We build small remote-controlled robots and sell them from a catalogue to police, fire and army units. They ask for a small four-wheeled reconnaissance robot that one person can carry and throw ahead, so that nobody has to go in first.

1. Volume: 120 a year. We are a machining and assembly shop with two fitters, and can pay for at most five sets of dedicated tooling.
2. Parts and labour: 5,000 euros a robot at most.
3. Size: within 400 x 350 mm on the floor, and 170 mm high with nothing on the deck.
4. Mass: 5.2 kg with its radio.
5. Landing: take a flat fall from 3 m with nothing on the deck, then drive on under remote control, whichever face is up.
6. Driving: 10 km/h on the level. With a full load, climb a 30 degree slope and turn on the spot.
7. Load: a payload of 1.3 kg on the deck. Our existing payloads are held by four M4 screws, 24 x 48 mm apart.
8. Seeing and hearing: live video to the front, the rear and both sides, light ahead for dark rooms, and sound, over 1 km of open ground.
9. Endurance: 2 hours on a charge, at 50 W on average. The battery is changed in the field, by hand and without tools.
10. Wheels: off and on by hand, without tools, so that our stair-track kit can take their place. Its seats are 200 mm apart; we will make them to suit your shaft ends.
11. Weather: rain, mud and hosing down, to IP65.

# The design

## What a 3 m fall asks

Without its radio, which will ride on the deck, the robot will weigh about 5.1 kg. A flat fall from 3 m brings 5.1 x 9.81 x 3 = 150 J, or 38 J a wheel. The distance in which a wheel can give sets the force on everything behind it, so the wheel comes first.

The track kit fixes the wheelbase at 200 mm. With wheels of 150 mm the robot is 350 mm long, and a hull 74 mm high hangs 38 mm clear on both faces.

| Choice | Taken | Loses |
|---|---|---|
| Cushion | Spokes that fold, giving 34 mm with the tyre: 38 J / 34 mm = 1.1 kN on average | Rigid rim with the same tyre: at most 10.5 mm, so 3.6 kN |
| Wheel size | 150 mm | 170 mm, the height limit: 10 mm more clearance on each face, but about 0.3 kg more wheel |
| Motors | One a side, driving both wheels | One a wheel: two more of 0.3 kg each; smaller ones fail when one wheel carries its side |
| Battery | Slides into a closed well | Under a lid: the sealed hull is opened at every change |
| Radio | On the deck | Inside: 8 W more heat in a sealed box, and low antennas |

The wheel centre is TPU with twelve spokes. I expect a peak of 2 kN, to be confirmed by drop tests.

## From wheel to bearings

The wheel's middle is 23.5 mm outside the needle bearing's, and the inner ball bearing is 37 mm further in. From 2 kN the needle bearing gets 2 x 60.5 / 37 = 3.3 kN (static rating 9.4) and the ball bearing 1.3 kN (2.55). The 15 mm axle bends with 47 N m / 331 mm³ = 142 MPa, which case-hardened 16MnCr5 carries easily, as its core yields near 600 MPa. It must be hard anyway, since the needles run on it.

A moulded hull is a poor reference for two bearings in line. On each side a milled aluminium carrier holds both inner bearings and pilots both hubs. The hub's 26.97 mm spigot fits the carrier's 27 mm bore and floats in the hull's 27.3 mm hole. The carrier is alike above and below, so one part serves both sides.

## Torque for slopes and skid turns

Fully loaded the robot weighs about 7 kg, or 69 N.

- **30 degree slope:** 34 N plus 3 N of rolling drag, x 0.075 m / 2 = 1.4 N m a side.
- **Turn on the spot,** friction 0.8: 0.8 x 69 x 0.1 / 0.265 = 21 N a side, or 1.6 N m.

A 36 mm brushless gearmotor gives 2.2 N m at 460 rpm, for climbs of some minutes. That speed is 13 km/h at the wheel.

The motor cannot lie in line with the axle: it is 66 mm long, and inboard of the belt pulley only 47.5 mm remain to the middle. It lies 45 mm behind the front axle instead, joined by two gears of 30 teeth, module 1.5. This also keeps landing loads off its shaft. A 15 mm toothed belt drives the rear axle. A plain loop would need 540 mm of belt; the 560 mm one leaves length for two idlers, which tension it and lift it over side camera and gearhead.

A blocked wheel must not break teeth, so the motor's gear is gripped between two friction linings. At 600 N and a friction of 0.35 they slip at 2 x 0.35 x 600 x 0.0108 = 4.5 N m. The acetal axle gear then sees 200 N, or 200 / (10 x 1.5 x 0.36) = 37 MPa at the tooth root, against some 65 at yield.

## A hull around the battery

The rear half of the hull is two pods with an open bay between them. The battery slides forward from the bay into its well, and only two contacts pass the wall. A cam latch holds it; the cam's rim is concentric with its pivot, so thrust cannot open it. A handle bridges the pods.

The halves meet on a sponge cord, with 18 M4 screws on bonded seals. Each axle has a lip seal.

## Heat, boards and leads

The driver and power boards lie on an aluminium tray under the motors. The computer sits under the studded deck panel, which cools it and takes the payload's screws. Six 21700 cells give 21.6 V and 108 Wh.

There are 25 harnesses. Inside, the side and rear camera leads are tied or taped clear of the belts. The radio's lead runs outside, tied to the handle, to a socket in a notch under the left pod's tail, where the plug stays inside the hull's outline.

## What earns a tool at 120 a year

The cost and tooling limits allow moulds only where landings demand them: two hull halves, wheel centre and tyre.

| Pieces | Material | Process | What it asks |
|---|---|---|---|
| Hull halves | PA6-GF30 | Injection moulding | 1% draft, 3 mm walls |
| Wheel centre | TPU | Injection moulding | Spokes drafted from one parting |
| Tyre | Natural rubber | Pressed | Thin carcass that peels off its core |
| Handle, bumper, battery case and cover | PA12 | Powder printing | No tool |
| Carrier, motor clamp, deck panel, radio case | 6061 | Milling | Inside corners to suit cutters |
| Axle | 16MnCr5 | Turned, hardened, ground | Ground journal |
| Hub, axle pulley | 6061 | Turning | Fits masked from anodising |
| Clutch gear; axle gear | 6061; acetal | Turned, hobbed | Open tooth ends |
| Clutch hub | Stainless 303 | Turning | One chucking for bore and thread |
| Tray, radio lid and bracket | 5052 | Laser, brake | Flat, or one bend |

Motors, bearings, belts, idlers, cameras, antennas, radio module and cells are bought.

## Building and servicing

Inserts, windows, tray and boards go into the lower hull first. Each drive is built on its carrier, with clutch and belt set on the bench, then lowered into the hull on its own dowels. Axles and hubs enter from outside. Then come motor clamps, computer, upper hull, radio, battery and latch. Wheels go on last, each held by a detent pin. With the upper hull off, a spanner reaches clutch nut and belt tensioner. With the computer off too, the lower boards' screws are free, ahead of the motors.

## Check against the brief

The model that follows still lacks changes named below, first of all the hull radio and the relays. They hold up its release, and so do the buyer's answers.

| Need | Verdict |
|---|---|
| Tooling | Met: four moulds of five allowed, besides drilling jigs and a staking punch from our own shop |
| Cost | Not costed: parts and the two fitters' hours must be added up before release. Served by printed and cut parts, one carrier for both sides, and two motors |
| Size | Met: 350 x 310 x 150 mm of 400 x 350 x 170 |
| Mass | Missed: the parts add up to about 5.7 kg. Pockets in carriers and radio case, about 0.6 kg together, would save less than 0.1 kg, as bores, screws and seats take up most of them. The missing 0.5 kg would have to come out of hull halves and wheels, 1.9 kg together, which the landings size; so we ask the buyer whether 5.7 kg may stay, plus what the hull radio, the relays and the thicker ribs will add |
| 3 m landing | To be tested, with a stronger hull |
| Remote driving after a bare throw | Missed: the only radio is on the deck. A small second one, for control and video, must go inside the plastic hull. Its place clear of the metal and its lead to the computer have to be worked out and its range tested, and it adds some mass and heat |
| Speed | Met: 13 km/h at rated torque, for 10 asked |
| Slope and turn | Met on torque, 1.6 of 2.2 N m; grip and tipping to be tested. Loaded, it tips forward at 0.76 g on the level but, nose down on the slope, at 0.76 x cos 30 - sin 30 = 0.16 g, so the drive controller must cut its 0.5 g ramp there |
| 1.3 kg payload, M4 pattern | Met: holes 24 x 48 mm apart, 8 mm deep; 13 N on four screws |
| Video, light and sound | Fitted: four cameras, two lamps, microphone; the wheels hide about half of each side camera's view, which the buyer has to judge |
| 1 km | To be tested |
| 2 hours | Met only with new, warm cells: 108 Wh / 50 W = 2.16 h. Missed once they have lost 8%, so it needs cells above 5 Ah, unless the buyer lets the catalogue give the 2 hours for a new battery and list spare ones; output in the cold has to be tested |
| Battery and wheels by hand | Met: a lever frees the battery, a 30 N pull each wheel's pin, and axle ends 200 mm apart with 10 mm flats take the track kit; the battery leaves the bay downward, so the robot is lifted or turned over |
| IP65 | To be tested |

Weak spots:

- In a flat landing I estimate 103 MPa in the hull, against 110 for conditioned PA6-GF30. On its side from 3 m it may pass that limit, because the wheels give little that way. So its ribs must be thickened where the stress peaks, before the moulds are ordered.
- With the radio on, the 2 kN is reached from 2.7 m.
- Deck down, the switch's rubber knob has only 31 mm of clearance, and the wheels give 34 mm in a landing, so it will be pressed. It switches by turning, so that does not turn it off; if drop tests harm it or the deck, it must sit 3 mm lower.
- The radio takes the only payload socket, so other payloads need their own supply; we ask the buyer whether his have one.
- There is no mechanical brake: switched off, the robot can roll. A normally closed relay on each driver board must then short the motor's windings, so that it only creeps; how fast on 30 degrees has to be tested, and whether the relays stand a landing's 8000 N / 50 N = 160 g.
- The computer is to dim the lamps when the hull's air passes 45 C, but the model has no air sensor yet, and the lamps give only 2.4 W. How warm the sealed hull gets has to be worked out.

design.py (build123d, millimetres) builds the pieces and their assembly, and ends with product, the parts list, where each made piece names the folder of its shop programs. Its other words: bodies: what moves as one, the first standing still; joins: how the copies of a body hold; joints: a tree, each at 0 in the pose drawn; after: joints that move first; stops: copies that meet at the end of a range; couples: gears, screws, belts and cables; rolls: how it runs on the floor; order: each copy with the way it comes from, and how far; show: about six seconds of the product at work; comes_out: pulls right out; along: threaded on before the wire is fixed; carries: the load of its use; yearly: how many are made in a year; spec: the ratings, loads, sizes and flows of such a product; drives: what moves each axis; tools: tool points with their payload; harnesses: wires and cables with their ends, holds and runs, cut to length. Part 1 of 3:

FILE: design.py
"""Four-wheeled throwable reconnaissance robot with a deck radio.

X is forward and Y to the left. Heights in the sizes count from the axles, which stand AXLE_Z above the floor.
"""
import functools
import math

from build123d import *


WHEEL_D, WHEEL_W = 150, 45
AXLE_Z = WHEEL_D / 2
AXLE_X = 100  # half the wheelbase, which is also the hub spacing of the stair tracks
WHEEL_Y = 132.5
SIDES = (1, -1)  # left, right
CLEAR = {2: 2.4, 2.5: 2.9, 3: 3.4, 4: 4.5, 5: 5.5}  # clearance holes, ISO 273
SINK = {2.5: 5.7, 3: 6.8}  # countersinks for ISO 10642
CORNERS = [(x, s) for x in (AXLE_X, -AXLE_X) for s in SIDES]  # front left, front right, rear left, rear right

# ---- Hull. Rows: x, half width, y of the shoulder crease, half height
HULL_ROWS = [
    (-149, 80, 50, 4), (-148, 84, 50, 12), (-144.5, 90, 51, 21.5), (-136, 96, 52, 29.5), (-122, 101, 53, 34),
    (-100, 103, 54, 36.5), (-70, 103, 55, 37), (-42, 102, 57, 37), (-28, 98, 59, 37), (-10, 87, 62, 37), (3, 86, 65, 37),
    (13, 88, 70, 37), (31, 104, 82, 37), (46, 105, 85, 37), (70, 105, 83, 37), (98, 104, 80, 36.5), (118, 103, 77, 34),
    (134, 98, 76, 29.5), (146, 90, 75, 22), (152, 82, 74, 12), (154, 78, 73, 4),
]
WALL = 3
CROWN, SHOULDER_FALL = 400, 0.007  # the deck falls by (y / CROWN)^2 of its height, a shoulder by this share a mm
SPLIT_Z = 17  # joint of the hull halves, above the axles' seals and the windows
DRAFT = 1 / 100
DRAFT_ANGLE = math.degrees(math.atan(DRAFT))
BAY_X, BAY_Y, BAY_EDGE_R = -25, 39, 2.5  # front wall and half width of the open bay between the pods
BAY_CORNER_R = 6  # in the upper half, where a landing on the back pulls at the pods' roots
BAND_X, BAND_DEPTH = 26, 1.5  # sunk band across the waist
SEAM_W, SEAM_DEPTH = 1.6, 0.6  # seams between the fore deck and its shoulders
HANDLE_PATH, HANDLE_Z, HANDLE_SECTION = [(-141, 51), (-155, 37), (-161, 0)], 6.5, (19, 16)
HANDLE_SCREW_Y, TAIL_CORNER = 47, (80.5, 26.5)  # the corner: where it starts, and its angle
# left half of the sealing cord
CORD_PATH = [(144.3, 83.5), (138.2, 91), (127.5, 97.1), (119, 99.6), (80, 101.8), (32, 101.5), (18, 87.3), (9, 83), (-12.5, 83.5), (-27.5, 94.2),
             (-41, 98.4), (-70, 99.5), (-108, 99), (-126.5, 95.9), (-137, 89.5), (-141.6, 79), (-141.6, 42.5), (-22.7, 41.3)]
# The lower half's tongue enters the upper half's groove, which lines up the walls all round. The groove grips a sponge cord, which the tongue squeezes by 0.7
TONGUE_W, TONGUE_H, GROOVE_FILLET = 1.3, 0.8, 0.7
HULL_CORD, RADIO_CORD, CORD_BEND = (2, 1.9, 2.1), (1.5, 2, 1.15), 4  # a cord's diameter, and its groove's width and depth
RIM_LAND = {1: 2, -1: 0.8}  # of the upper and the lower rim, inside the cord's centre line; outside it both have 2.2 or more
# x, y and the way to the wall, of each screw along the rim
RIM_SCREWS = [(x, s * y, s * way) for x, y, way in
              [(140, 35, 0), (140, 77, 0), (71, 97.5, 90), (22.8, 86.2, 140), (-24.2, 86.7, 56), (-66, 95.2, 90), (-122.2, 92.4, 99), (-129.5, 46.6, -90)] for s in SIDES]
ROOF_SCREWS = [(-12, s * 16, SPLIT_Z + 8) for s in SIDES]
HULL_SCREWS = [(x, y, SPLIT_Z) for x, y, _ in RIM_SCREWS] + ROOF_SCREWS
BUMPER_SCREW_Y, BUMPER_SEAT, BUMPER_SPIGOT_D, HANDLE_SPIGOT_D, SPIGOT_L, COLUMN_D = 38.5, 2, 7, 8.4, 2.5, 8.6
SCREW_SEAT, SCREW_WELL_D, BONDED_SEAL_T = 4, 8, 1
NOSE_RECESSES, RECESS_H, RECESS_X = [(0, 62), (58, 24), (-58, 24)], 22, 146.5  # y and width of each
WINDOW_D, WINDOW_T, APERTURE_D = 18, 1.5, 14.4
SIDE_CAMERA_X, SIDE_WINDOW_Y = 2, 84
TAIL_X, TAIL_Y = -146, 70  # seat of the rear window, in the right pod
# the payload socket hangs in a notch under the left pod's tail, where its plug stays inside the hull's outline
NOTCH_CORNERS, NOTCH_WALL, SOCKET_AT = [(-129, 30), (-122.5, 69)], 2.5, (-131.5, 77, -4)
VENT_Y, VENT_D, VENT_T = 21, 11, 0.3
MIC_X, MIC_D, MIC_H = 143.5, 6, 2.7
SWITCH_AT, SWITCH_PANEL, SWITCH_DEPTH = (-46, -83, 35), 4, 13
PANEL_X, PANEL_L, PANEL_W, PANEL_R, PANEL_Z, PANEL_T = 68, 66, 92, 10, 34.5, 3
STUD_PITCH, STUD_GAP, STUD_H, STUD_GROOVES = 4, 1.5, 0.8, (16, 22)
PANEL_HOLES, PANEL_SPOT_D = [(u * 26, v * 39) for u in SIDES for v in SIDES], 8.5
HATCH, PLINTH, PLINTH_R, PLINTH_H = (44, 66), (34, 58), 3, 7  # opening under the panel, and the panel's block in it
CHANNEL_W, CHANNEL_Z = 39, -4  # the computer lies in a channel across the block
PAYLOAD_HOLES, PAYLOAD_TAP = [(u * 3 * STUD_PITCH, v * 6 * STUD_PITCH) for u in SIDES for v in SIDES], 8  # M4, blind
LEDGE_Z, CEILING_Z = 31, 32.2  # undersides of the panel's ledge and of the sunk band
GASKET_T, GASKET_GAP = 1.5, 1  # closed-cell foam sheet, free and squeezed

# ---- Drive; every ..._Y is a distance from the robot's middle plane
MOTOR_X, MOTOR_D, MOTOR_L, GEARHEAD_L, MOTOR_FACE_Y = 55, 36, 39, 27, 72
MOTOR_PCD, MOTOR_PILOT_D, SHAFT_D, SHAFT_L, MOTOR_LEADS_Y, MOTOR_LEADS_RISE = 28, 18, 8, 22, (26, 18), 45
MOTOR_HOLES = [(u * MOTOR_PCD / math.sqrt(8), v * MOTOR_PCD / math.sqrt(8)) for u in SIDES for v in SIDES]
SADDLE_Y, CLAMP_W, CLAMP_SPAN, CLAMP_GAP, CLAMP_ENDS = 42, 7, 23, 0.3, (27, 100)
CARRIER_Y, CARRIER_T, CARRIER_H, CARRIER_ENDS, CARRIER_R = 66, 10, 42, (-119, 131), 12
CARRIER_OUT_Y = CARRIER_Y + CARRIER_T
CARRIER_SCREWS, CARRIER_DOWELS, DOWEL_HOLE, DOWEL_DEPTH = (-79, -12, 79), (-50, 23), 2.98, 7
KNEES = [(CARRIER_DOWELS[1], 82.5, 6), (CARRIER_SCREWS[2], 99, 12)]  # the hull's ribs at the front feet: x, and outer y and radius of the sweep
CARRIER_WINDOWS, WINDOW_R = [(-37.5, 14, 32), (23, 22, 24)], 5.5  # x, length and height; the first is the way for the leads
TOWER_Y, TOWER_D, CHEEK_R, CHEEK_CHAMFER = 94, 32, 8, 3  # the rear tower and the front cheek, in which the hubs pilot
FORK_Y, FORK_END, FORK_R = (76.5, 88.5), 126, 3  # the gear's room behind the cheek
MOTOR_RECESS_D, PILOT_HOLE, LENS_HOLE, LEAD_IN = 36.6, 18.02, 14.5, 0.4
GEAR_MODULE, GEAR_TEETH, PRESSURE_ANGLE, BACKLASH, GEAR_Y, GEAR_W = 1.5, 30, 20, 0.1, 77, 10  # both gears alike
PITCH, BELT_W, BELT_BACK, BELT_LAND, BELT_TEETH = 5, 15, 1.17, 0.57, 112  # HTD 5M
GROOVE_R, GROOVE_SINK = 1.6, 0.6  # HTD 5M pulley groove
PULLEY_TEETH, PULLEY_Y, PULLEY_W, PULLEY_POCKET = 28, 47.5, 18, (34, 17, 15)  # the pocket's outside, inside and depth
FLANGE_D, FLANGE_BORE, FLANGE_SEAT, FLANGE_T, STAKE = 47, 37, 36.98, 1, 0.5
# The belt's upper run dips under the tension idler, and the guide idler lifts it over camera and gearhead. The slot takes up 4 of belt either way
TENSION_AT, TENSION_D, TENSION_TRAVEL, GUIDE_TEETH = (-59, 11.5), 28, 5, 16
GUIDE_AT = (-25, (PULLEY_TEETH - GUIDE_TEETH) * PITCH / (2 * math.pi))
IDLER_W, SPINDLE_D, SPINDLE_COLLAR, SPINDLE_TAP, WASHER_T = 17, 10, (14, 0.9), 12, 1
CLUTCH_Y, CLUTCH_D, CLUTCH_FLANGE, CLUTCH_LAND_D, CLUTCH_FLATS, CLUTCH_THREAD, CLUTCH_L = 76.5, 26, 2, 15.95, 12.4, 12, 19
LINING_T, WEB_T, PRESSURE_T, CLUTCH_NUT_T = 1, 5, 2.5, 4
SPRINGS, SPRING_T, SPRING_H = 3, 0.7, 0.93  # stacked in series; each is 1.6 high when free
WEB_Y = CLUTCH_Y + CLUTCH_FLANGE + LINING_T
PRESSURE_Y = WEB_Y + WEB_T + LINING_T
CLUTCH_LAND_L = PRESSURE_Y + 1.3 - CLUTCH_Y  # the plate covers the relief, so the thread centres the disc springs
CLUTCH_RELIEF, CLUTCH_FLATS_Z = (10.4, 1.6), PRESSURE_Y - 0.8 - CLUTCH_Y
CROSS_PIN_Y, CROSS_PIN_D = WEB_Y + WEB_T / 2, 3
CLUTCH_RECESS_D, CLUTCH_BORE, THREAD_CHAMFER = 35, 16.1, 0.7  # the hard coat closes the bore by 0.05
BEARING_BORE, BEARING_D, BEARING_W, BEARING_SEAT, BEARING_Y = 17, 30, 7, 29.99, 68.5  # 6903, in M7
BEARING_OUT_Y = BEARING_Y + BEARING_W
NEEDLE_SEAT, NEEDLE_Y, SEAL_W = 20.97, 103, 3  # HK 1512, in R6
NEEDLE_BEARING_BORE = 15  # shaft diameter, inside the needles
NEEDLE_BEARING_OD = 21  # outside diameter, once pressed in
NEEDLE_BEARING_L = 12  # width
NEEDLE_BEARING_NEEDLE = 2  # needle diameter
NEEDLE_BEARING_N = 20  # needles
NEEDLE_BEARING_WALL = 1.0  # cup wall
HUB_Y, HUB_FLANGE_D, HUB_FLANGE_T, HUB_D, HUB_L, HUB_BORE = 105, 49, 3, 28, 15, 15.5
HUB_PILOT, HUB_SPIGOT_D, HUB_SPIGOT_L, HUB_HOLE = 27, 26.97, 17, 27.3  # the spigot fits the carrier, and floats in the hull's hole
HUB_PCD, HUB_ANGLES, HUB_PAD_T = 41.5, (30, 150, 210, 330), 8
HUB_HOLES = [(HUB_PCD / 2 * math.cos(math.radians(a)), HUB_PCD / 2 * math.sin(math.radians(a))) for a in HUB_ANGLES]
O_RING_BORE, O_RING_CORD, O_RING_GROOVE, O_RING_AT = 24, 2, 2.6, -2.8
BORE_GROOVE, E_CLIP_GROOVE = (31.4, 1.3), (8, 1.05)  # DIN 472, DIN 6799
SLEEVE_D, SLEEVE_BORE, SLEEVE_AF, SLEEVE_END, SPACER_BORE = 17.01, 12, 15, 86.5, 17
HEX_AF, HEX_D, HEX_PILOT, HEX_END, HEX_PLAY = 10, 11.4, 9.8, 62, 0.05  # the axle's hexagon in the pulley
AXLE_ENDS, STUB_D, COLLAR_D, COLLAR_W, JOURNAL_D = (44.3, 141), 11.97, 19.5, 2, 14.99
END_PLAY = 0.2  # between pulley and E-clip, for the tolerances of pulley, bearing and gear
COLLAR_Y, CLIP_Y = GEAR_Y + GEAR_W, PULLEY_Y - END_PLAY
FLATS_Y, FLATS_D, FLATS_AF, PIN_Y, PIN_D, PIN_HOLE, PIN_GRIP = 119, 14.8, 10, 127.5, 5, 5.2, 18

# ---- Wheel, about its middle plane
SPOKES, SPOKE_T, SPOKE_ROOT_Z, SPOKE_KNEE_R, SPOKE_RIM_Z = 12, 3.7, 0, 24, -12
NAVE_D, NAVE_TOP = 18, WHEEL_W / 2
NAVE_FOOT_D, NAVE_GAP, NAVE_CAP = 26, 1, 2.5  # the foot stands this gap off the hub's nose
SEAT_D, SEAT_FLATS, SEAT_TAPER = 15, 10.55, 1 / 50  # at the mouth of the axle's seat
NAVE_HOLE, NAVE_HOLE_Z = 6, PIN_Y - WHEEL_Y  # lets the release pin's ball pass
RIM_R, RIM_WALL, LIP_R, LIP_T = 61.5, 3.1, 64.5, 1.6
BEAD_RIB = 1.2  # the groove for a bead lies between lip and rib
TYRE_HALF, TYRE_WALL, CARCASS_R, SHOULDER_R = WHEEL_W / 2 - LIP_T, 2.3, 70.5, 68.5
KNOB_ROWS, KNOB_L, KNOB_ROOT_R, KNOB_TAPER = 18, 11.5, 64.8, 6
KNOB_BANDS = [[(-22.2, -13), (-4.5, 4.5), (13, 22.2)], [(-14, -5), (5, 14)]]  # the two staggered rows, across the tread
FOAM_W, FOAM_D, FOAM_BORE = 33, 133, 120  # it grips the rim

# ---- Battery and its latch
WELL_X, WELL_Y, WELL_FLOOR, WELL_ROOF = 33, 38.2, -33.4, 13.6  # at its inner end
CONTACT_X = WELL_X + WALL + 0.4
BATTERY_X, BATTERY_L, BATTERY_W, BATTERY_H, BATTERY_WALL, COVER_T, COVER_R = 30.3, 70, 76, 46.6, 1.8, 5, 3.5
BATTERY_Z = WELL_FLOOR + BATTERY_H / 2
COVER_SIZE = (BATTERY_W + 2 * DRAFT * BATTERY_L, BATTERY_H + 2 * DRAFT * BATTERY_L)  # the case tapers as the well does
CELL_D, CELL_L, CELL_PITCH, PROTECTION_T = 21.7, 70.2, 22, 3.3  # the largest 21700 cell in its sleeve
# two rows nest into each other; x counts from the protection board's face
CELL_ROWS = [[(-PROTECTION_T - (k + start) * CELL_PITCH, z) for k in range(3)] for start, z in ((0.5, 10), (1, -9))]
CONTACT_SIZE, CONTACT_GASKET = (8, 22), (27, 39, 4)  # the foam gasket is squeezed by a third
KEY_Y, KEY_L, KEY_W, KEY_H = 18, 11, 3, 8  # a rib in the well stops an upturned battery 8 short of the contacts
NOSE_CHAMFER, MOUTH_CHAMFER = 2.5, (5, 1.5)  # lead-ins of the battery and of the well's floor
BATTERY_PLAY = 0.4  # between the latched battery's pads and the well's end
LATCH_X, LATCH_Z, CAM_R, CAM_T, CAM_Y, CAM_START, CAM_RAMP, CAM_HUB_R = -56, 20, 16, 3, 34, -37, (13.4, -120), 5.2
LEVER_L, LEVER_ANGLE, LEVER_W, LATCH_SWING, PIVOT_D, PIVOT_HOLE = 26, 22, 8, 100, 4.9, 5
HANGER_L, HANGER_FOOT, HANGER_H, HANGER_T, HANGER_Z, HANGER_HOLE = 12, 17, 24, 2, 37, 11
HANGER_DROP = HANGER_Z + HANGER_T - LATCH_Z
LATCH_SPRING_H, BUSH_FLANGE_D, BUSH_L = 0.35, 8, 5.5
BUSH_JOURNAL_L = CAM_T + SPRINGS * LATCH_SPRING_H  # its springs are stacked as those of the clutch
BAR_D, BAR_END_D, BAR_HOLE, BAR_CHAMFER = 4, 3.03, 3, 0.3
BAR_AT = (LEVER_L * math.cos(math.radians(LEVER_ANGLE)), LEVER_L * math.sin(math.radians(LEVER_ANGLE)))

# ---- Boards and cameras
BOARD_T, BOARD_HOLE = 1.6, 2.7
TRAY_X, TRAY_L, TRAY_W, TRAY_T, TRAY_Z, STANDOFF_D, STANDOFF_H, TAIL_POST_D = 79.5, 85, 75, 1.5, -29, 4.2, 5, 5.4
TRAY_HOLES = [(x, s * 14) for x in (-21, 18) for s in SIDES]
LOWER_BOARD_X, LOWER_BOARD_L, DRIVER_W, POWER_W, DRIVER_Y = 83.5, 83, 23, 26, 25.5
DRIVER_HOLES, POWER_HOLES = [(24, s * 7.8) for s in SIDES], [(24, s * 9.3) for s in SIDES]
TAIL_SLOT = -40  # under the motors a board is only slid onto a post, so it comes out with the drives in place
TAIL_POSTS = [(LOWER_BOARD_X + TAIL_SLOT, y) for y in (DRIVER_Y, 0, -DRIVER_Y)]
STANDOFFS = [(LOWER_BOARD_X + u, y + v) for y, holes in ((DRIVER_Y, DRIVER_HOLES), (0, POWER_HOLES), (-DRIVER_Y, DRIVER_HOLES)) for u, v in holes]
CLINCH_HOLES = [(STANDOFFS, STANDOFF_D), (TAIL_POSTS, TAIL_POST_D)]
COMPUTER_X, COMPUTER_L, COMPUTER_W, COMPUTER_Z = 66, 80, 91, 22
COMPUTER_HOLES = [(u, s * SADDLE_Y) for u in (-25, 30) for s in SIDES]
CLAMP_TAPS = [COMPUTER_X + u - MOTOR_X for u, v in COMPUTER_HOLES if v > 0]
MODULE_SIZE, MODULE_H, PAD_SIZE, PAD_T = 36, 4.7, 30, 3
RECEIVER_X, RECEIVER_SIZE, RECEIVER_H = -9, 18, 6
LAMP_X, LAMP_SIZE = 138, (27, 32)  # the board is the LEDs' heat sink
CAMERA_SIZE, CAMERA_DEPTH, CAMERA_EAR, CAMERA_EAR_W, CAMERA_EAR_T, LENS_D, LENS_L = 18, 5, 12, 6, 2, 14, 10
FRONT_CAMERA_X, REAR_CAMERA_X, SLOT_PLAY, SLOT_POST_Z, SLOT_CHEEK = 133, -130, 0.1, 2.5, 1.6

# ---- Radio; its own x runs forward, y up and z outboard from the finned face
RADIO_AT, RADIO_L, RADIO_H, CASE_T, LID_T, RADIO_R = (66, -71, 66), 106, 58, 26, 3, 2
FIN_SLOTS, FIN_PITCH, SLOT_W, SLOT_TOP_DEPTH, SLOT_FACE_DEPTH = 11, 5.4, 3.2, 7, 3
FIN_RIB = (7, 8.6)  # a rib joins the top fins
CAVITY_L, CAVITY_H, CAVITY_V, CAVITY_R, PEDESTAL_Z, END_POCKET_L, END_POCKET_Z = 94, 41, -2.5, 5.5, 11, 17, 4.5
LID_HOLES = [(u * 49, v * 25.2) for u in SIDES for v in SIDES]
RADIO_MODULE_HOLES = [(u * 24.3, CAVITY_V + v * 14) for u in SIDES for v in SIDES]
RADIO_MODULE_T, RADIO_CAN, RADIO_LAND = 2, 26, 2
RADIO_SOCKETS, RADIO_SOCKET_U, RADIO_SOCKET_H = [(-8, 8), (4, 4)], -18, 4.3  # place and pins of the module's JST GH sockets
COAX_SOCKETS, COAX_SOCKET_H = [(22, 2), (22, -9)], 1.25  # U.FL
BRACKET_HOLES = [(u * 3 * FIN_PITCH, v) for u in SIDES for v in (12, -16)]
ANTENNA_U, ANTENNA_W, PORT_V, PORT_W, PORT_THREAD, PORT_PITCH = 38, 11, (-12, 5), 15, 10, 0.75
ANTENNA_TAP, PORT_TAP, BRACKET_TAP, LID_TAP, MODULE_TAP = 14, 9, 5.8, 7, 6  # depths of the tapped holes
BRACKET_L, BRACKET_H, BRACKET_FOOT, BRACKET_T, BRACKET_Z, FOOT_HOLES = 56, 55, 20, 3, 37, [(-9, 14), (9, 14)]
RADIO_RESTS, REST_SIZE = (-26, 26), (3, 24)  # ribs on the deck, which carry the radio in a landing
TNC_D, TNC_PITCH, TNC_FLANGE_T, TNC_TAIL = 11.11, 25.4 / 28, 3, 10  # TNC, 7/16-28
STEM_D, STEM_STRAIGHT, STEM_BENT, ANTENNA_LEAN, FERRULE_L, TUBE_D, TUBE_L = 6.5, 38, 48, 7.5, 11, 20, 200
ANTENNA_TURNS = (-12, 185)  # the ways in which the front and the rear gooseneck are bent
SOCKET_FACE, SOCKET_TAIL, PLUG_L, ELBOW_H, ELBOW_L, ELBOW_TURN = 3, 9, 30, 14, 17, 20


# ---------------------------------------------------------------- Shared features

def half_section(*points):
    """The face through (radius, z) points, to be revolved about Z."""
    return Face(Wire.make_polygon([(r, 0, z) for r, z in points]))


def rod(d, start, way, length):
    """A round boss or bore."""
    return Solid.make_cylinder(d / 2, length, Plane(start, z_dir=way))


def block(xs, ys, zs):
    """A wall, rib or pocket between two values on each axis."""
    return Solid.make_box(*(abs(b - a) for a, b in (xs, ys, zs)), Plane((min(xs), min(ys), min(zs))))


def polar(radius, degrees):
    return Vector(radius, 0).rotate(Axis.Z, degrees)


def pitch_radius(teeth):
    return teeth * PITCH / (2 * math.pi)


UP, DOWN, FORE, AFT, LEFT, RIGHT = (0, 0, 1), (0, 0, -1), (1, 0, 0), (-1, 0, 0), (0, 1, 0), (0, -1, 0)
ON_BASE = (Align.CENTER, Align.CENTER, Align.MIN)
FAR, HULL_DEPTH = 200, 60  # clear of the hull in every direction, and through one half of it


def post(d, tip, way=DOWN, length=HULL_DEPTH):
    """A round boss or core pin that grows from its tip by the draft."""
    return Solid.make_cone(d / 2, d / 2 + DRAFT * length, length, Plane(tip, z_dir=way))


def core_pin(d, top, depth=HULL_DEPTH):
    """A hole that is parallel where an insert or dowel sits, and drafted below."""
    outline = half_section((0, 0), (d / 2, 0), (d / 2, -6), (d / 2 - DRAFT * (depth - 6), -depth), (0, -depth))
    return Solid.revolve(outline, 360, Axis.Z).moved(Location(top))


def rib(tip, length, width, way=DOWN):
    """A rib or core that grows by the draft from the middle of its tip."""
    across, grow = Vector(LEFT if way[0] else FORE), DRAFT * HULL_DEPTH
    side = across.cross(Vector(way))
    corner = Plane(Vector(tip) - across * length / 2 - side * width / 2, x_dir=across, z_dir=side)
    return Solid.make_wedge(length, HULL_DEPTH, width, -grow, -grow, length + grow, width + grow, corner)


# ---------------------------------------------------------------- Hull

def hull_stations(count=57):
    """HULL_ROWS at even steps, on curves that never overshoot them."""
    rows = HULL_ROWS
    steps = [math.hypot(b[0] - a[0], b[3] - a[3]) for a, b in zip(rows, rows[1:])]
    rates = [[(v - u) / h for u, v in zip(a, b)] for a, b, h in zip(rows, rows[1:], steps)]
    slopes = [rates[0], *([2 * p * q / (p + q) if p * q > 0 else 0 for p, q in zip(a, b)] for a, b in zip(rates, rates[1:])), rates[-1]]
    stations = []
    for i in range(count):
        s, k = i * sum(steps) / (count - 1), 0
        while k < len(steps) - 1 and s > steps[k]:
            s, k = s - steps[k], k + 1
        t, h = s / steps[k], steps[k]
        stations.append([(1 + 2 * t) * (1 - t) ** 2 * a + t * (1 - t) ** 2 * h * p + t * t * (3 - 2 * t) * b + t * t * (t - 1) * h * q
                         for a, b, p, q in zip(rows[k], rows[k + 1], slopes[k], slopes[k + 1])])
    return stations


def hull_section(x, width, crease, height):
    """Crowned deck and belly, which break at the creases into full shoulders."""
    edge, run = height * (1 - (crease / CROWN) ** 2), width - crease
    shoulder = [(crease, edge), (crease + 0.9 * run, edge * (1 - SHOULDER_FALL * min(run, 24))), (width, 0.85 * edge), (width, 0)]
    crowns = [Edge.make_bezier((x, -crease, v * edge), (x, 0, v * (2 * height - edge)), (x, crease, v * edge)) for v in SIDES]
    return Wire(crowns + [Edge.make_bezier(*[(x, u * y, v * z) for y, z in shoulder]) for u in SIDES for v in SIDES])


@functools.cache
def hull_loft(wall=0):
    """The hull's outer body, or with a wall the room inside it."""
    rows, sections = hull_stations(), []
    for k, (x, width, crease, height) in enumerate(rows):
        dx, dw, _, dh = (b - a for a, b in zip(rows[max(k - 1, 0)], rows[min(k + 1, len(rows) - 1)]))
        step = math.hypot(dx, dh)
        sections.append(hull_section(x + wall * dh / step, width - wall * math.hypot(1, dw / step), crease - wall, height - wall * dx / step))
    return Solid.make_loft(sections)


def hull_skin(way):
    """The outer body of one half (1 upper, -1 lower). The bay opens toward the tail, and in the upper half upward too."""
    def bay_plan(z):
        lean = DRAFT * (z - SPLIT_Z) * (way > 0)
        left = [(BAY_X + lean, BAY_Y + lean), (BAY_X + lean - FAR, BAY_Y + lean + DRAFT * FAR)]
        plan = Face(Wire.make_polygon([(x, s * y, z) for s in SIDES for x, y in left[::s]]))
        if way > 0:
            plan = plan.fillet_2d(BAY_CORNER_R, plan.vertices().group_by(Axis.X)[-1])
        return plan.outer_wire()

    with BuildPart() as skin:
        add(hull_loft())
        with BuildSketch():  # flat seats for bumper and handle
            left = [(RECESS_X, FAR), Vector(TAIL_X, TAIL_CORNER[0]) + polar(HULL_DEPTH, 90 - TAIL_CORNER[1]), (TAIL_X, TAIL_CORNER[0])]
            Polygon(*[(x, s * y) for s in SIDES for x, y, *_ in left[::s]], align=None)
        extrude(amount=HULL_DEPTH, both=True, mode=Mode.INTERSECT)
        add(Solid.make_loft([bay_plan(-HULL_DEPTH), bay_plan(HULL_DEPTH)], ruled=True), mode=Mode.SUBTRACT)
        fillet([e for e in skin.edges() if abs(abs(e.center().Y) - BAY_Y) < 2 and e.length > 100], BAY_EDGE_R)
        split(bisect_by=Plane.XY.offset(SPLIT_Z), keep=Keep.TOP if way > 0 else Keep.BOTTOM)
    return skin.part


def cord_face(grow=0):
    """The area inside the sealing cord's centre line, grown all round."""
    with BuildSketch() as area:
        Polygon(*CORD_PATH, *[(x, -y) for x, y in reversed(CORD_PATH)], align=None)
        fillet(area.vertices(), CORD_BEND)
        if grow:
            offset(amount=grow)
    return area.face().moved(Location((0, 0, SPLIT_Z)))


def cord_band(area, width, height):
    """A tongue or groove along the edge of area."""
    with BuildPart() as band:
        extrude(area(width / 2) - area(-width / 2), height, dir=UP)
    return band.solid()


def hull_room(way):
    """The room in one half: drafted walls from the rim to the floor or the deck."""
    with BuildPart() as reach:
        add(hull_loft(WALL))
        if way < 0:
            add(block((-FAR, FAR), (-FAR, FAR), (-5, FAR)))
    with BuildPart() as room:
        extrude(cord_face(-RIM_LAND[way]), HULL_DEPTH, taper=DRAFT_ANGLE)
        if way < 0:
            mirror(about=Plane.XY.offset(SPLIT_Z), mode=Mode.REPLACE)
        add(reach.part, mode=Mode.INTERSECT)
    return room.part


WINDOWS = [*[((RECESS_X - WINDOW_T, y, 0), FORE) for y, _ in NOSE_RECESSES],
           *[((SIDE_CAMERA_X, s * SIDE_WINDOW_Y, 0), (0, s, 0)) for s in SIDES], ((TAIL_X, -TAIL_Y, 0), AFT)]
# x, y, thickness, width and height of what drops into slots in the lower half: the end cameras' ears and the lamp boards
SLOTTED = [*[(x, y, CAMERA_EAR_T, 2 * CAMERA_EAR + CAMERA_EAR_W, CAMERA_EAR_W)
             for x, y in ((FRONT_CAMERA_X - CAMERA_EAR_T / 2, 0), (REAR_CAMERA_X + CAMERA_EAR_T / 2, -TAIL_Y))],
           *[(LAMP_X - BOARD_T / 2, y, BOARD_T, *LAMP_SIZE) for y, _ in NOSE_RECESSES[1:]]]
# tip, length and width of the upper half's prongs, which hold those in
PRONGS = [((x, y + s * (width / 2 - 3), height / 2 + SLOT_PLAY), 5, 2.5) for x, y, _, width, height in SLOTTED for s in SIDES]
CARRIER_FEET = [(x, s * (CARRIER_Y + CARRIER_T / 2), -CARRIER_H / 2) for s in SIDES for x in CARRIER_SCREWS]
DOWEL_FEET = [(x, s * (CARRIER_Y + CARRIER_T / 2), -CARRIER_H / 2) for s in SIDES for x in CARRIER_DOWELS]
CLAMP_FEET = [(MOTOR_X + u * CLAMP_SPAN, s * SADDLE_Y, SPLIT_Z) for s in SIDES for u in SIDES]
TRAY_FEET = [(TRAY_X + u, v, TRAY_Z) for u, v in TRAY_HOLES]
HUB_FEET = [((x + u, s * HUB_Y, v), (0, s, 0)) for x, s in CORNERS for u, v in HUB_HOLES]
HANDLE_FEET = [(TAIL_X - SPIGOT_L, s * HANDLE_SCREW_Y, HANDLE_Z) for s in SIDES]
BUMPER_FEET = [(RECESS_X + SPIGOT_L, s * BUMPER_SCREW_Y, 0) for s in SIDES]
PANEL_FEET = [(PANEL_X + u, v, PANEL_Z) for u, v in PANEL_HOLES]
BRACKET_FEET = [(RADIO_AT[0] + u, RADIO_AT[1] + v, BRACKET_Z) for u, v in FOOT_HOLES]
HANGER_FEET = [(LATCH_X, s * (CAM_Y + CAM_T + HANGER_HOLE), HANGER_Z) for s in SIDES]


def notch(wall=0):
    """The notch for the payload plug, or with a wall what it takes from the hull's room."""
    return [rib((x - FAR / 2, y + FAR / 2, SOCKET_AT[2] + wall), FAR + 2 * wall, FAR + 2 * wall) for x, y in NOTCH_CORNERS]


def battery_well():
    """With the key on its floor, and a lead-in at its mouth."""
    (run, drop), floor = MOUTH_CHAMFER, WELL_FLOOR - DRAFT * (WELL_X - BAY_X)
    with BuildPart() as well:
        add(rib((WELL_X, 0, (WELL_FLOOR + WELL_ROOF) / 2), 2 * WELL_Y, WELL_ROOF - WELL_FLOOR, AFT))
        add(rib((WELL_X - KEY_L, KEY_Y, WELL_FLOOR), KEY_W, 2 * KEY_H, FORE), mode=Mode.SUBTRACT)
        with BuildSketch(Plane.XZ):
            Polygon((BAY_X - run, floor - 2 * drop), (BAY_X + 2 * run, floor + drop), (BAY_X - run, floor + drop), align=None)
        extrude(amount=WELL_Y, both=True)
    return well.part


def knees(x, wall, radius):
    """Ribs from the carriers' front feet. They hold the side walls to the floor in a landing, and sweep up into them"""
    top, start = -CARRIER_H / 2 - 1, CARRIER_Y + CARRIER_T / 2
    with BuildPart() as pair:
        add([rib((x, s * (start + HUB_Y) / 2, top + 2 * radius / 3), WALL, HUB_Y - start) for s in SIDES])
        with BuildSketch(Plane.YZ):
            with Locations((0, top)):
                RectangleRounded(2 * wall, HULL_DEPTH, radius, align=(Align.CENTER, Align.MIN))
        extrude(amount=FAR, both=True, mode=Mode.SUBTRACT)
    return pair.part


@functools.cache
def lower_body():
    """The lower half as cavity and slides shape it."""
    with BuildPart() as body:
        add(hull_skin(-1))
        add(cord_band(cord_face, TONGUE_W, TONGUE_H))
        # bosses for hubs, handle and bumper, and on the well's roof
        add([post(HUB_HOLE + 5, (x, s * HUB_Y, 0), (0, -s, 0), HUB_PAD_T) for x, s in CORNERS])
        add([post(8.2, foot, -Vector(way), HUB_PAD_T) for foot, way in HUB_FEET])
        add([*[rod(HANDLE_SPIGOT_D, foot, FORE, SPIGOT_L) for foot in HANDLE_FEET], *[rod(BUMPER_SPIGOT_D, foot, AFT, SPIGOT_L) for foot in BUMPER_FEET],
             *[post(COLUMN_D, foot, DOWN, foot[2] - SPLIT_Z) for foot in ROOF_SCREWS]])
        with Locations(*[Plane((x, s * HUB_Y, 0), z_dir=(0, s, 0)) for x, s in CORNERS]):
            CounterSinkHole(HUB_HOLE / 2, HUB_HOLE / 2 + 0.65, HUB_Y - TOWER_Y, 60)
        hollows = [
            *[post(WINDOW_D + 0.5, seat, way, 6) for seat, way in WINDOWS],
            *[post(APERTURE_D, Vector(seat) - Vector(way) * 8, way, 8) for seat, way in WINDOWS],
            battery_well(), *notch(),
            rib((WELL_X + 2 * WALL, 0, BATTERY_Z), CONTACT_SIZE[0] + 0.4, CONTACT_SIZE[1] + 0.4, AFT),
            *[rod(5, foot, FORE, 6.6) for foot in HANDLE_FEET], *[rod(4, foot, AFT, 4.6) for foot in BUMPER_FEET],  # for heat-set inserts
            *[rod(4, foot, -Vector(way), 5.6) for foot, way in HUB_FEET],
            *[post(3.3, (x, y, -10)) for x, y, _ in CLAMP_FEET],  # they core the saddles' posts from below
            *[post(MIC_D + 0.2, (RECESS_X - 6, s * VENT_Y, 0), FORE, 6) for s in SIDES],
        ]
        add(hollows, mode=Mode.SUBTRACT)
    return body.part


@functools.cache
def lower_core():
    """The lower half's room less all that stands in it, then the pins of the upright holes"""
    room = hull_room(-1) - notch(NOTCH_WALL)
    with BuildPart() as core:
        add(room)
        standing = [
            rib((0, 0, SPLIT_Z), 2 * (WELL_X + WALL), 2 * (WELL_Y + WALL)),  # battery well
            *[rib((MOTOR_X, s * SADDLE_Y, SPLIT_Z), 2 * CLAMP_SPAN, WALL) for s in SIDES],  # motor saddles
            *[rib((x, y, SPLIT_Z), 6, 13.2) for (x, y, z), _ in HUB_FEET if z > 0 and x > -AXLE_X],
            *[post(d, foot) for feet, d in ((CLAMP_FEET, 7.4), (CARRIER_FEET, COLUMN_D), (DOWEL_FEET, 8), (TRAY_FEET, 8)) for foot in feet],
            *[rib((x, y + math.copysign(20, y), z - 1), 2, 40) for x, y, z in CARRIER_FEET + DOWEL_FEET if x < 0],  # to the side walls
            *[knees(*knee) for knee in KNEES],
            *[rib((x, 0, -28), 2, 2 * CARRIER_Y + CARRIER_T) for x in (CARRIER_DOWELS[0], *CARRIER_SCREWS[:2])],  # across the floor
            *[rib((x, y + s * (width / 2 - 1), SLOT_POST_Z), t + 2 * SLOT_CHEEK, 6) for x, y, t, width, _ in SLOTTED for s in SIDES],  # slotted posts, and their webs
            *[rib((x + math.copysign(7, x), y + s * width / 2, 1), 14, 2) for x, y, _, width, _ in SLOTTED for s in SIDES],
            # the rear camera's inner post runs on into the screw column beside it, so that no fin of steel stands between them
            rib((REAR_CAMERA_X + CAMERA_EAR_T / 2, CAMERA_EAR + CAMERA_EAR_W - TAIL_Y, SLOT_POST_Z), CAMERA_EAR_T + 2 * SLOT_CHEEK, 5),
        ]
        add(standing, mode=Mode.SUBTRACT)
        add([rib((x, y, -height / 2), t + SLOT_PLAY, width + SLOT_PLAY, UP) for x, y, t, width, height in SLOTTED])
        with BuildSketch(Plane.XY.offset(SPLIT_Z - HULL_DEPTH)):  # screw columns, joined to the walls
            for x, y, way in RIM_SCREWS:
                SlotCenterPoint(Vector(x, y) + polar(3, way), (x, y), COLUMN_D + 2 * DRAFT * HULL_DEPTH)
        extrude(amount=HULL_DEPTH, taper=DRAFT_ANGLE, mode=Mode.SUBTRACT)
        with BuildSketch(Plane.XZ):  # bed of the motors, with a lead-in
            with Locations((MOTOR_X, 0)):
                Circle(MOTOR_D / 2)
                Polygon((-MOTOR_D / 2, 0), (MOTOR_D / 2, 0), (MOTOR_D / 2 + 0.6, SPLIT_Z), (-MOTOR_D / 2 - 0.6, SPLIT_Z), align=None)
        extrude(amount=SADDLE_Y + CLAMP_W, both=True)
    with BuildPart() as pins:  # they reach the floor
        add([core_pin(d, foot) for feet, d in ((HULL_SCREWS[:len(RIM_SCREWS)] + CARRIER_FEET, 5), (DOWEL_FEET, 3.2)) for foot in feet])
        add(room, mode=Mode.INTERSECT)
    return [core.solids().sort_by(SortBy.VOLUME)[-1], *pins.solids(), *[core_pin(3.5, foot, 24) for foot in CLAMP_FEET],
            *[core_pin(5, foot, 8) for foot in ROOF_SCREWS], *[rod(4, foot, DOWN, 4.6) for foot in TRAY_FEET], post(PORT_THREAD + 0.3, SOCKET_AT, UP, WALL)]


def make_lower_hull():
    body, core = lower_body(), lower_core()
    with BuildPart() as hull:
        add(body)
        add(core, mode=Mode.SUBTRACT)
    return hull.part


@functools.cache
def upper_body():
    """The upper half as the cavity shapes it."""
    deck, joint = max(row[3] for row in HULL_ROWS), Plane.XY.offset(SPLIT_Z)
    stop = polar(9, LEVER_ANGLE + LATCH_SWING) + polar(LEVER_W / 2 + 2, LEVER_ANGLE + LATCH_SWING + 90)
    with BuildPart() as body:
        add(hull_skin(1))
        # sunk band across the waist
        with BuildSketch(Plane.YZ.offset(BAY_X - 1)):
            with BuildLine():
                edge = deck * (1 - (HUB_Y / CROWN) ** 2) - BAND_DEPTH
                ThreePointArc((-HUB_Y, edge), (0, deck - BAND_DEPTH), (HUB_Y, edge))
                Polyline((HUB_Y, edge), (HUB_Y, 2 * deck), (-HUB_Y, 2 * deck), (-HUB_Y, edge))
            make_face()
        extrude(amount=BAND_X - BAY_X + 1, mode=Mode.SUBTRACT)
        # plinths of the switch, the radio bracket and the latch's hangers
        with Locations(Vector(SWITCH_AT) - (0, 0, 10)):
            Cone(14.5, 11.5, 10, align=ON_BASE)
        with BuildSketch(Plane.XY.offset(BRACKET_Z)):
            with Locations((RADIO_AT[0], RADIO_AT[1] + BRACKET_FOOT / 2 + 1)):
                RectangleRounded(BRACKET_L + 2, BRACKET_FOOT, 3)
        with BuildSketch(*[Plane(foot) for foot in HANGER_FEET]):
            RectangleRounded(HANGER_L + 2, 12, 2)
        extrude(amount=-2.5)
        # seat of the deck panel
        with BuildSketch(Plane((PANEL_X, 0, PANEL_Z - GASKET_GAP))):
            RectangleRounded(PANEL_L + 0.6, PANEL_W + 0.6, PANEL_R + 0.3)
        extrude(amount=5, taper=-1, mode=Mode.SUBTRACT)
        with BuildSketch(Plane((PANEL_X, 0, LEDGE_Z))):
            RectangleRounded(*HATCH, 6)
        extrude(amount=5, taper=-1, mode=Mode.SUBTRACT)
        add([rod(6, foot, DOWN, 2) for foot in PANEL_FEET])  # they limit the gasket's squeeze
        # guides of the hangers, stops of the open latch and rest of the shut one
        add([rib((LATCH_X + u * (HANGER_L / 2 + 1.5), s * BAY_Y, HANGER_Z - 5), 2.5, 3.2).split(joint, Keep.TOP) for u in SIDES for s in SIDES])
        rise = LATCH_Z + stop.Y - SPLIT_Z
        for s in SIDES:
            with BuildSketch(Plane.XZ.offset(-s * CAM_Y)):
                with Locations(Vector(LATCH_X, LATCH_Z) + stop):
                    Circle(2)
                    Trapezoid(4 + 2 * DRAFT * rise, rise, 90 - DRAFT_ANGLE, align=(Align.CENTER, Align.MAX))
            extrude(amount=s * (CAM_Y - BAY_Y - 1))
        add(rib((LATCH_X + stop.X, 0, SPLIT_Z), 8, 2 * CAM_Y, UP), mode=Mode.SUBTRACT)
        add(rib((BAY_X, 0, LATCH_Z + BAR_AT[1] - BAR_D / 2), 2 * (BAY_X - LATCH_X - BAR_AT[0]) + 3, 3).split(joint, Keep.TOP))
        holes = [
            *[rod(CLEAR[4], foot, UP, SCREW_SEAT) for foot in HULL_SCREWS], *[post(SCREW_WELL_D, (x, y, z + SCREW_SEAT), UP) for x, y, z in HULL_SCREWS],
            rod(12.3, SWITCH_AT, DOWN, SWITCH_PANEL),
            *[rod(4, foot, DOWN, 5) for foot in PANEL_FEET], *[rod(5, foot, DOWN, 7.2) for foot in BRACKET_FEET + HANGER_FEET],  # for heat-set inserts
        ]
        add(holes, mode=Mode.SUBTRACT)
        add([rib(*prong, UP).split(joint, Keep.BOTTOM) for prong in PRONGS])
        # seams along the creases
        crease = [(x, y, height * (1 - (y / CROWN) ** 2)) for x, _, y, height in hull_stations() if BAND_X - 7 < x < RECESS_X + 4]
        vee = [(0, -SEAM_DEPTH), (SEAM_W, SEAM_DEPTH), (-SEAM_W, SEAM_DEPTH)]
        add([Solid.make_loft([Wire.make_polygon([(x, s * y + u, z + v) for u, v in vee]) for x, y, z in crease]) for s in SIDES], mode=Mode.SUBTRACT)
        # rests of the radio
        add([rib((RADIO_AT[0] + u, RADIO_AT[1] - CASE_T / 2, RADIO_AT[2] - RADIO_H / 2), *REST_SIZE).split(joint, Keep.TOP) for u in RADIO_RESTS])
    return body.part


@functools.cache
def upper_core():
    """The upper half's room less all that hangs in it, and the cord's groove"""
    with BuildPart() as core:
        add(hull_room(1))
        hanging = [
            block((BAY_X, BAND_X + 2), (-FAR, FAR), (CEILING_Z, FAR)),  # under the sunk band
            rib((PANEL_X, 0, LEDGE_Z), PANEL_L + 5, PANEL_W + 5, UP),  # ledge of the panel
            *[post(SCREW_WELL_D + 3.2, foot, UP) for foot in HULL_SCREWS],
            *[post(8, (x, y, z - 6.5), UP) for x, y, z in PANEL_FEET], *[post(11, (x, y, z - 9), UP) for x, y, z in BRACKET_FEET + HANGER_FEET],
            *[rib(*prong, UP) for prong in PRONGS],
            post(24, Vector(SWITCH_AT) - (0, 0, SWITCH_PANEL), UP),
        ]
        add(hanging, mode=Mode.SUBTRACT)
        add(post(21, Vector(SWITCH_AT) - (0, 0, SWITCH_PANEL), DOWN, 9))
    with BuildPart() as groove:
        add(cord_band(cord_face, *HULL_CORD[1:]))
        fillet(groove.edges().group_by(Axis.Z)[-1], GROOVE_FILLET)
    return [core.solids().sort_by(SortBy.VOLUME)[-1], groove.solid()]


def make_upper_hull():
    body, core = upper_body(), upper_core()
    with BuildPart() as hull:
        add(body)
        add(core, mode=Mode.SUBTRACT)
    return hull.part


def make_handle():
    """Bridges the pods' tails."""
    with BuildPart() as handle:
        with BuildLine() as bow:
            Spline(*[(x, y, HANDLE_Z) for x, y in HANDLE_PATH], *[(x, -y, HANDLE_Z) for x, y in HANDLE_PATH[-2::-1]])
        with BuildSketch(Plane(bow.line @ 0, x_dir=UP, z_dir=bow.line % 0)):
            RectangleRounded(*HANDLE_SECTION, 6)
        sweep(path=bow.line)
        split(bisect_by=Plane.YZ.offset(TAIL_X), keep=Keep.BOTTOM)
        for x, y, z in HANDLE_FEET:
            add([rod(HANDLE_SPIGOT_D + 0.4, (x, y, z), FORE, FAR), rod(CLEAR[4], (x, y, z), AFT, SCREW_SEAT), rod(SCREW_WELL_D, (x - SCREW_SEAT, y, z), AFT, FAR)],
                mode=Mode.SUBTRACT)
    return handle.part


def make_nose_bumper():
    """The rounded nose, with the recesses for camera and lamps."""
    with BuildPart() as bumper:
        add(hull_loft())
        split(bisect_by=Plane.YZ.offset(RECESS_X))
        with BuildSketch(Plane.YZ.offset(RECESS_X)):
            for y, width in NOSE_RECESSES:
                with Locations((y, 0)):
                    RectangleRounded(width, RECESS_H, 9)
        extrude(amount=HULL_DEPTH, mode=Mode.SUBTRACT)
        for x, y, z in BUMPER_FEET:
            add([rod(BUMPER_SPIGOT_D + 0.4, (x, y, z), AFT, FAR), rod(CLEAR[3], (x, y, z), FORE, BUMPER_SEAT), rod(6.4, (x + BUMPER_SEAT, y, z), FORE, FAR)],
                mode=Mode.SUBTRACT)
    return bumper.part


def make_hull_cord():
    d, _, depth = HULL_CORD
    path = cord_face().outer_wire().moved(Location((0, 0, depth - d / 2)))
    with BuildPart() as cord:
        with BuildSketch(Plane(path @ 0, x_dir=UP, z_dir=path % 0)):
            Circle(d / 2)
        sweep(path=path)
    return cord.part


def make_deck_panel():
    """Studded heat sink of the computer, to which a payload is screwed."""
    with BuildPart() as panel:
        with BuildSketch():
            RectangleRounded(PANEL_L, PANEL_W, PANEL_R)
        extrude(amount=PANEL_T)
        with BuildSketch():
            RectangleRounded(*PLINTH, PLINTH_R)
        extrude(amount=-PLINTH_H)
        add(block((-PANEL_L, PANEL_L), (-CHANNEL_W / 2, CHANNEL_W / 2), (CHANNEL_Z, -PLINTH_H)), mode=Mode.SUBTRACT)
        add([rod(4, (u, v, PANEL_T), DOWN, PAYLOAD_TAP) for u, v in PAYLOAD_HOLES], mode=Mode.SUBTRACT)
        with BuildSketch(Plane.XY.offset(PANEL_T)):
            with GridLocations(STUD_PITCH, 0, STUD_GROOVES[0], 1):
                Rectangle(STUD_GAP, 2 * PANEL_W)
            with GridLocations(0, STUD_PITCH, 1, STUD_GROOVES[1]):
                Rectangle(2 * PANEL_L, STUD_GAP)
            with Locations(*PANEL_HOLES):
                Circle(PANEL_SPOT_D / 2)
        extrude(amount=-STUD_H, mode=Mode.SUBTRACT)
        with Locations(*PANEL_HOLES):
            Hole(CLEAR[3] / 2)
    return panel.part


def make_panel_gasket():
    with BuildPart() as gasket:
        with BuildSketch():
            RectangleRounded(PANEL_L - 1, PANEL_W - 1, PANEL_R - 0.5)
            RectangleRounded(HATCH[0] + 1, HATCH[1] + 1, 6.5, mode=Mode.SUBTRACT)
            with Locations(*PANEL_HOLES):
                Circle(3.4, mode=Mode.SUBTRACT)
        extrude(amount=GASKET_T)
    return gasket.part


def make_window():
    with BuildPart() as window:
        Cylinder(WINDOW_D / 2, WINDOW_T, align=ON_BASE)
    return window.part


def make_vent():
    with BuildPart() as vent:
        Cylinder(VENT_D / 2, VENT_T, align=ON_BASE)
    return vent.part


# ---------------------------------------------------------------- Wheels

def wheel_moulding():
    """Rim, nave and spokes. The mould parts along the spokes' inboard edges; two slides form the tyre's seat."""
    half, inner, nave, foot = WHEEL_W / 2, RIM_R - RIM_WALL, NAVE_D / 2, HUB_Y + HUB_L + NAVE_GAP - WHEEL_Y
    rib = TYRE_HALF - TYRE_WALL
    seat = [(LIP_R, half), (LIP_R, TYRE_HALF + 0.1), (RIM_R, TYRE_HALF), (RIM_R, rib), (RIM_R + BEAD_RIB, rib - 0.1), (RIM_R + BEAD_RIB, rib - 1.3), (RIM_R, rib - 1.4)]
    with BuildPart() as spoke:
        with BuildSketch(Plane.XZ):
            Polygon((nave - 1, SPOKE_ROOT_Z), (SPOKE_KNEE_R, SPOKE_ROOT_Z), (inner, SPOKE_RIM_Z), (inner + 1, SPOKE_RIM_Z),
                    (inner + 1, half), (inner - 4, half), (nave - 1, NAVE_TOP - 2), align=None)
        extrude(amount=SPOKE_T, both=True)
        with BuildSketch(Plane.YZ):
            root = SPOKE_T / 2 + DRAFT * (half - SPOKE_RIM_Z)
            Polygon((-root, SPOKE_RIM_Z), (root, SPOKE_RIM_Z), (SPOKE_T / 2, half), (-SPOKE_T / 2, half), align=None)
        extrude(amount=RIM_R, mode=Mode.INTERSECT)
    with BuildPart() as wheel:
        revolve(half_section((inner, SPOKE_RIM_Z), (inner + DRAFT * (half - SPOKE_RIM_Z), half), *seat,
                             *[(r, -z) for r, z in reversed(seat)], (inner + DRAFT * (half + SPOKE_RIM_Z), -half)), Axis.Z)
        revolve(half_section((0, foot), (NAVE_FOOT_D / 2 - DRAFT * (SPOKE_ROOT_Z - foot), foot), (NAVE_FOOT_D / 2, SPOKE_ROOT_Z),
                             (nave + 0.5, SPOKE_ROOT_Z + 6), (nave, NAVE_TOP - 0.6), (nave - 1, NAVE_TOP), (0, NAVE_TOP)), Axis.Z)
        with PolarLocations(0, SPOKES, 180 / SPOKES):
            add(spoke.part)
        with BuildSketch(Plane.XY.offset(foot)):  # seat on the axle's flats
            Circle(SEAT_D / 2)
            Rectangle(NAVE_D, SEAT_FLATS, mode=Mode.INTERSECT)
        extrude(amount=NAVE_TOP - NAVE_CAP - foot, taper=math.degrees(SEAT_TAPER / 2), mode=Mode.SUBTRACT)
    return wheel.part


def make_wheel_centre():
    """TPU of 74 Shore D. The spokes stand straight up to 900 N and then fold: with the tyre a wheel takes 38 J in 34 mm, at 2000 N at most.
    In a landing on the side the nave seats on the hub's nose, and its hollow end crushes over the axle's tip."""
    with BuildPart() as wheel:
        add(wheel_moulding())
        add(rod(NAVE_HOLE, (0, -NAVE_D, NAVE_HOLE_Z), LEFT, FAR), mode=Mode.SUBTRACT)  # in line with the tyre's breather in the rim
    return wheel.part


def tyre_section(inset):
    """The carcass's outside, or with an inset the room in it."""
    half = TYRE_HALF - inset
    with BuildSketch(Plane.XZ) as section:
        with BuildLine():
            ThreePointArc((SHOULDER_R - inset, half), (CARCASS_R - inset, 0), (SHOULDER_R - inset, -half))
            Polyline((SHOULDER_R - inset, -half), (RIM_R - inset, -half), (RIM_R - inset, half), (SHOULDER_R - inset, half))
        make_face()
        fillet(section.vertices().group_by(Axis.X)[-1], TYRE_WALL + 1 - inset)
    return section.sketch

def make_tyre():
    height = WHEEL_D / 2 - KNOB_ROOT_R
    taper = height * math.tan(math.radians(KNOB_TAPER))
    with BuildPart() as knobs:  # one pair of rows
        for row, bands in enumerate(KNOB_BANDS):
            for low, high in bands:
                with Locations(Rot(0, 0, row * 180 / KNOB_ROWS) * Pos(0, KNOB_ROOT_R, (low + high) / 2)):
                    Wedge(KNOB_L, height + 0.5, high - low, taper, taper, KNOB_L - taper, high - low - taper, align=(Align.CENTER, Align.MIN, Align.CENTER))
        Sphere(WHEEL_D / 2, rotation=(0, 90, 0), mode=Mode.INTERSECT)  # the tread's crown
    with BuildPart() as tyre:
        revolve(tyre_section(0), Axis.Z)
        with PolarLocations(0, KNOB_ROWS):
            add(knobs.part)
        revolve(tyre_section(TYRE_WALL), Axis.Z, mode=Mode.SUBTRACT)
    return tyre.part


def make_tyre_insert():
    return ring(FOAM_D, FOAM_BORE, FOAM_W)


def make_release_pin():
    """Detent pin with its ball and pull ring"""
    r = PIN_D / 2
    with BuildPart() as pin:
        revolve(half_section((0, -PIN_GRIP - 5), (r - 0.7, -PIN_GRIP - 5), (r, -PIN_GRIP - 4), (r, 0), (4, 0), (4, 2), (2, 2), (2, 6), (0, 6)), Axis.Z)
        with Locations((r - 0.55, 0, -PIN_GRIP - 1)):
            Sphere(1)
        with Locations(Pos(0, 0, 4) * Rot(0, 35, 0) * Pos(-7.5, 0)):  # the ring leans inboard, where a finger reaches it
            Torus(7.5, 0.8)
    return pin.part


# ---------------------------------------------------------------- Axles and hubs

SPACER_L, PULLEY_END, SEAL_Y = COLLAR_Y - BEARING_OUT_Y, PULLEY_Y + PULLEY_W, NEEDLE_Y + NEEDLE_BEARING_L
# turned outlines: diameter and z, from the tip on
AXLE_INNER = [(HEX_PILOT - 1, AXLE_ENDS[0]), (HEX_PILOT, AXLE_ENDS[0] + 0.5), (HEX_PILOT, PULLEY_Y), (HEX_D, PULLEY_Y + 1), (HEX_D, HEX_END),
              (STUB_D, HEX_END + 0.6), (STUB_D, COLLAR_Y), (COLLAR_D, COLLAR_Y)]
AXLE_OUTER = [(FLATS_D - 2, AXLE_ENDS[1]), (FLATS_D - SEAT_TAPER * (AXLE_ENDS[1] - 2 - FLATS_Y), AXLE_ENDS[1] - 2), (FLATS_D, FLATS_Y),
              (JOURNAL_D, FLATS_Y - 0.4), (JOURNAL_D, COLLAR_Y + COLLAR_W), (COLLAR_D, COLLAR_Y + COLLAR_W)]
HUB_SPIGOT = [(HUB_SPIGOT_D - 1.2, -HUB_SPIGOT_L), (HUB_SPIGOT_D, 0.8 - HUB_SPIGOT_L), (HUB_SPIGOT_D, 0), (HUB_FLANGE_D, 0)]
HUB_BODY = [(HUB_D - 1.2, HUB_L), (HUB_D, HUB_L - 0.6), (HUB_D, HUB_FLANGE_T), (HUB_FLANGE_D, HUB_FLANGE_T)]
HUB_SEAT = [(NEEDLE_BEARING_OD + 1, -HUB_SPIGOT_L), (NEEDLE_BEARING_OD + 0.3, 0.5 - HUB_SPIGOT_L), (NEEDLE_BEARING_OD + 0.3, NEEDLE_Y - HUB_Y - 1), (NEEDLE_SEAT, NEEDLE_Y - HUB_Y - 0.3),
            (NEEDLE_SEAT, SEAL_Y + SEAL_W - HUB_Y), (HUB_BORE, SEAL_Y + SEAL_W - HUB_Y)]
SLEEVE = [(SLEEVE_D - 1.2, SLEEVE_END), (SLEEVE_D - 0.1, SLEEVE_END - 0.6), (SLEEVE_D - 0.1, BEARING_OUT_Y), (SLEEVE_D, BEARING_OUT_Y - 0.3), (SLEEVE_D, BEARING_Y),
          (COLLAR_D, BEARING_Y), (COLLAR_D, PULLEY_END), (FLANGE_SEAT, PULLEY_END), (FLANGE_SEAT, PULLEY_END - FLANGE_T)]
SLEEVE_INSIDE = [(SLEEVE_BORE + 2 * LEAD_IN, SLEEVE_END), (SLEEVE_BORE, SLEEVE_END - LEAD_IN), (SLEEVE_BORE, HEX_END - 0.5), (HEX_PILOT, HEX_END - 0.5)]


def turned(*outline):
    return half_section(*[(d / 2, z) for d, z in outline])


def hexagon(flats, start, end):
    with BuildPart() as bar:
        with BuildSketch(Plane.XY.offset(start)):
            RegularPolygon(flats / 2, 6, major_radius=False)
        extrude(amount=end - start)
    return bar.part


def round_hexagon(flats, start, end):
    """What is milled off a shaft to leave a hexagon that slides in a hole of these flats."""
    return rod(COLLAR_D, (0, 0, start), UP, end - start) - hexagon(flats - HEX_PLAY, start, end)


def make_axle():
    """Case-hardened, as the needles run on it; a landing bends it with 140 MPa. Its z counts from the robot's middle plane."""
    (inner, outer), collar = AXLE_ENDS, COLLAR_D / 2
    with BuildPart() as axle:
        revolve(turned((0, inner), *AXLE_INNER, *AXLE_OUTER[::-1], (0, outer)), Axis.Z)
        add([ring(COLLAR_D, *E_CLIP_GROOVE, CLIP_Y - E_CLIP_GROOVE[1]), round_hexagon(HEX_AF, inner, HEX_END)], mode=Mode.SUBTRACT)
        add([block((-collar, collar), (s * FLATS_AF / 2, s * collar), (FLATS_Y, outer)) for s in SIDES], mode=Mode.SUBTRACT)
        add(rod(PIN_HOLE, (0, -collar, PIN_Y), LEFT, COLLAR_D), mode=Mode.SUBTRACT)
    return axle.part


def make_hub():
    """Carries the needle bearing and the lip seal; z = 0 seats on the hull. A landing puts 3.3 kN on this bearing (C0 9.4) and 1.3 on the inner one (C0 2.55)."""
    with BuildPart() as hub:
        revolve(turned(*HUB_SPIGOT, *HUB_BODY[::-1], (HUB_BORE, HUB_L), *HUB_SEAT[::-1]), Axis.Z)
        add(ring(HUB_D, O_RING_BORE, O_RING_GROOVE, O_RING_AT - O_RING_GROOVE / 2), mode=Mode.SUBTRACT)
        with Locations(*HUB_HOLES):
            Hole(CLEAR[3] / 2)
    return hub.part


def make_axle_spacer():
    """Takes the place of the gear on a rear pulley's sleeve."""
    return ring(COLLAR_D, SPACER_BORE, SPACER_L)


def make_lip_seal():
    r, out = NEEDLE_BEARING_BORE / 2, NEEDLE_BEARING_OD / 2
    with BuildPart() as seal:
        revolve(half_section((out, 0), (out, SEAL_W - 0.4), (out - 0.3, SEAL_W), (out - 1, SEAL_W), (out - 1, 1), (r + 1.3, 1), (r + 0.6, SEAL_W - 0.3),
                             (r - 0.15, SEAL_W - 0.7), (r + 0.6, 0)), Axis.Z)
    return seal.part


def make_needle_bearing_cup():
    with BuildPart() as cup:
        Cylinder(NEEDLE_BEARING_OD / 2, NEEDLE_BEARING_L)
        fillet(cup.edges().filter_by(GeomType.CIRCLE), 0.8 * NEEDLE_BEARING_WALL)  # drawn and rolled over
        Cylinder(NEEDLE_BEARING_OD / 2 - NEEDLE_BEARING_WALL, NEEDLE_BEARING_L - 2 * NEEDLE_BEARING_WALL, mode=Mode.SUBTRACT)
        Cylinder(NEEDLE_BEARING_BORE / 2 + 0.2 * NEEDLE_BEARING_NEEDLE, NEEDLE_BEARING_L, mode=Mode.SUBTRACT)  # the lips keep the cage in
    return Pos(0, 0, NEEDLE_BEARING_L / 2) * cup.part
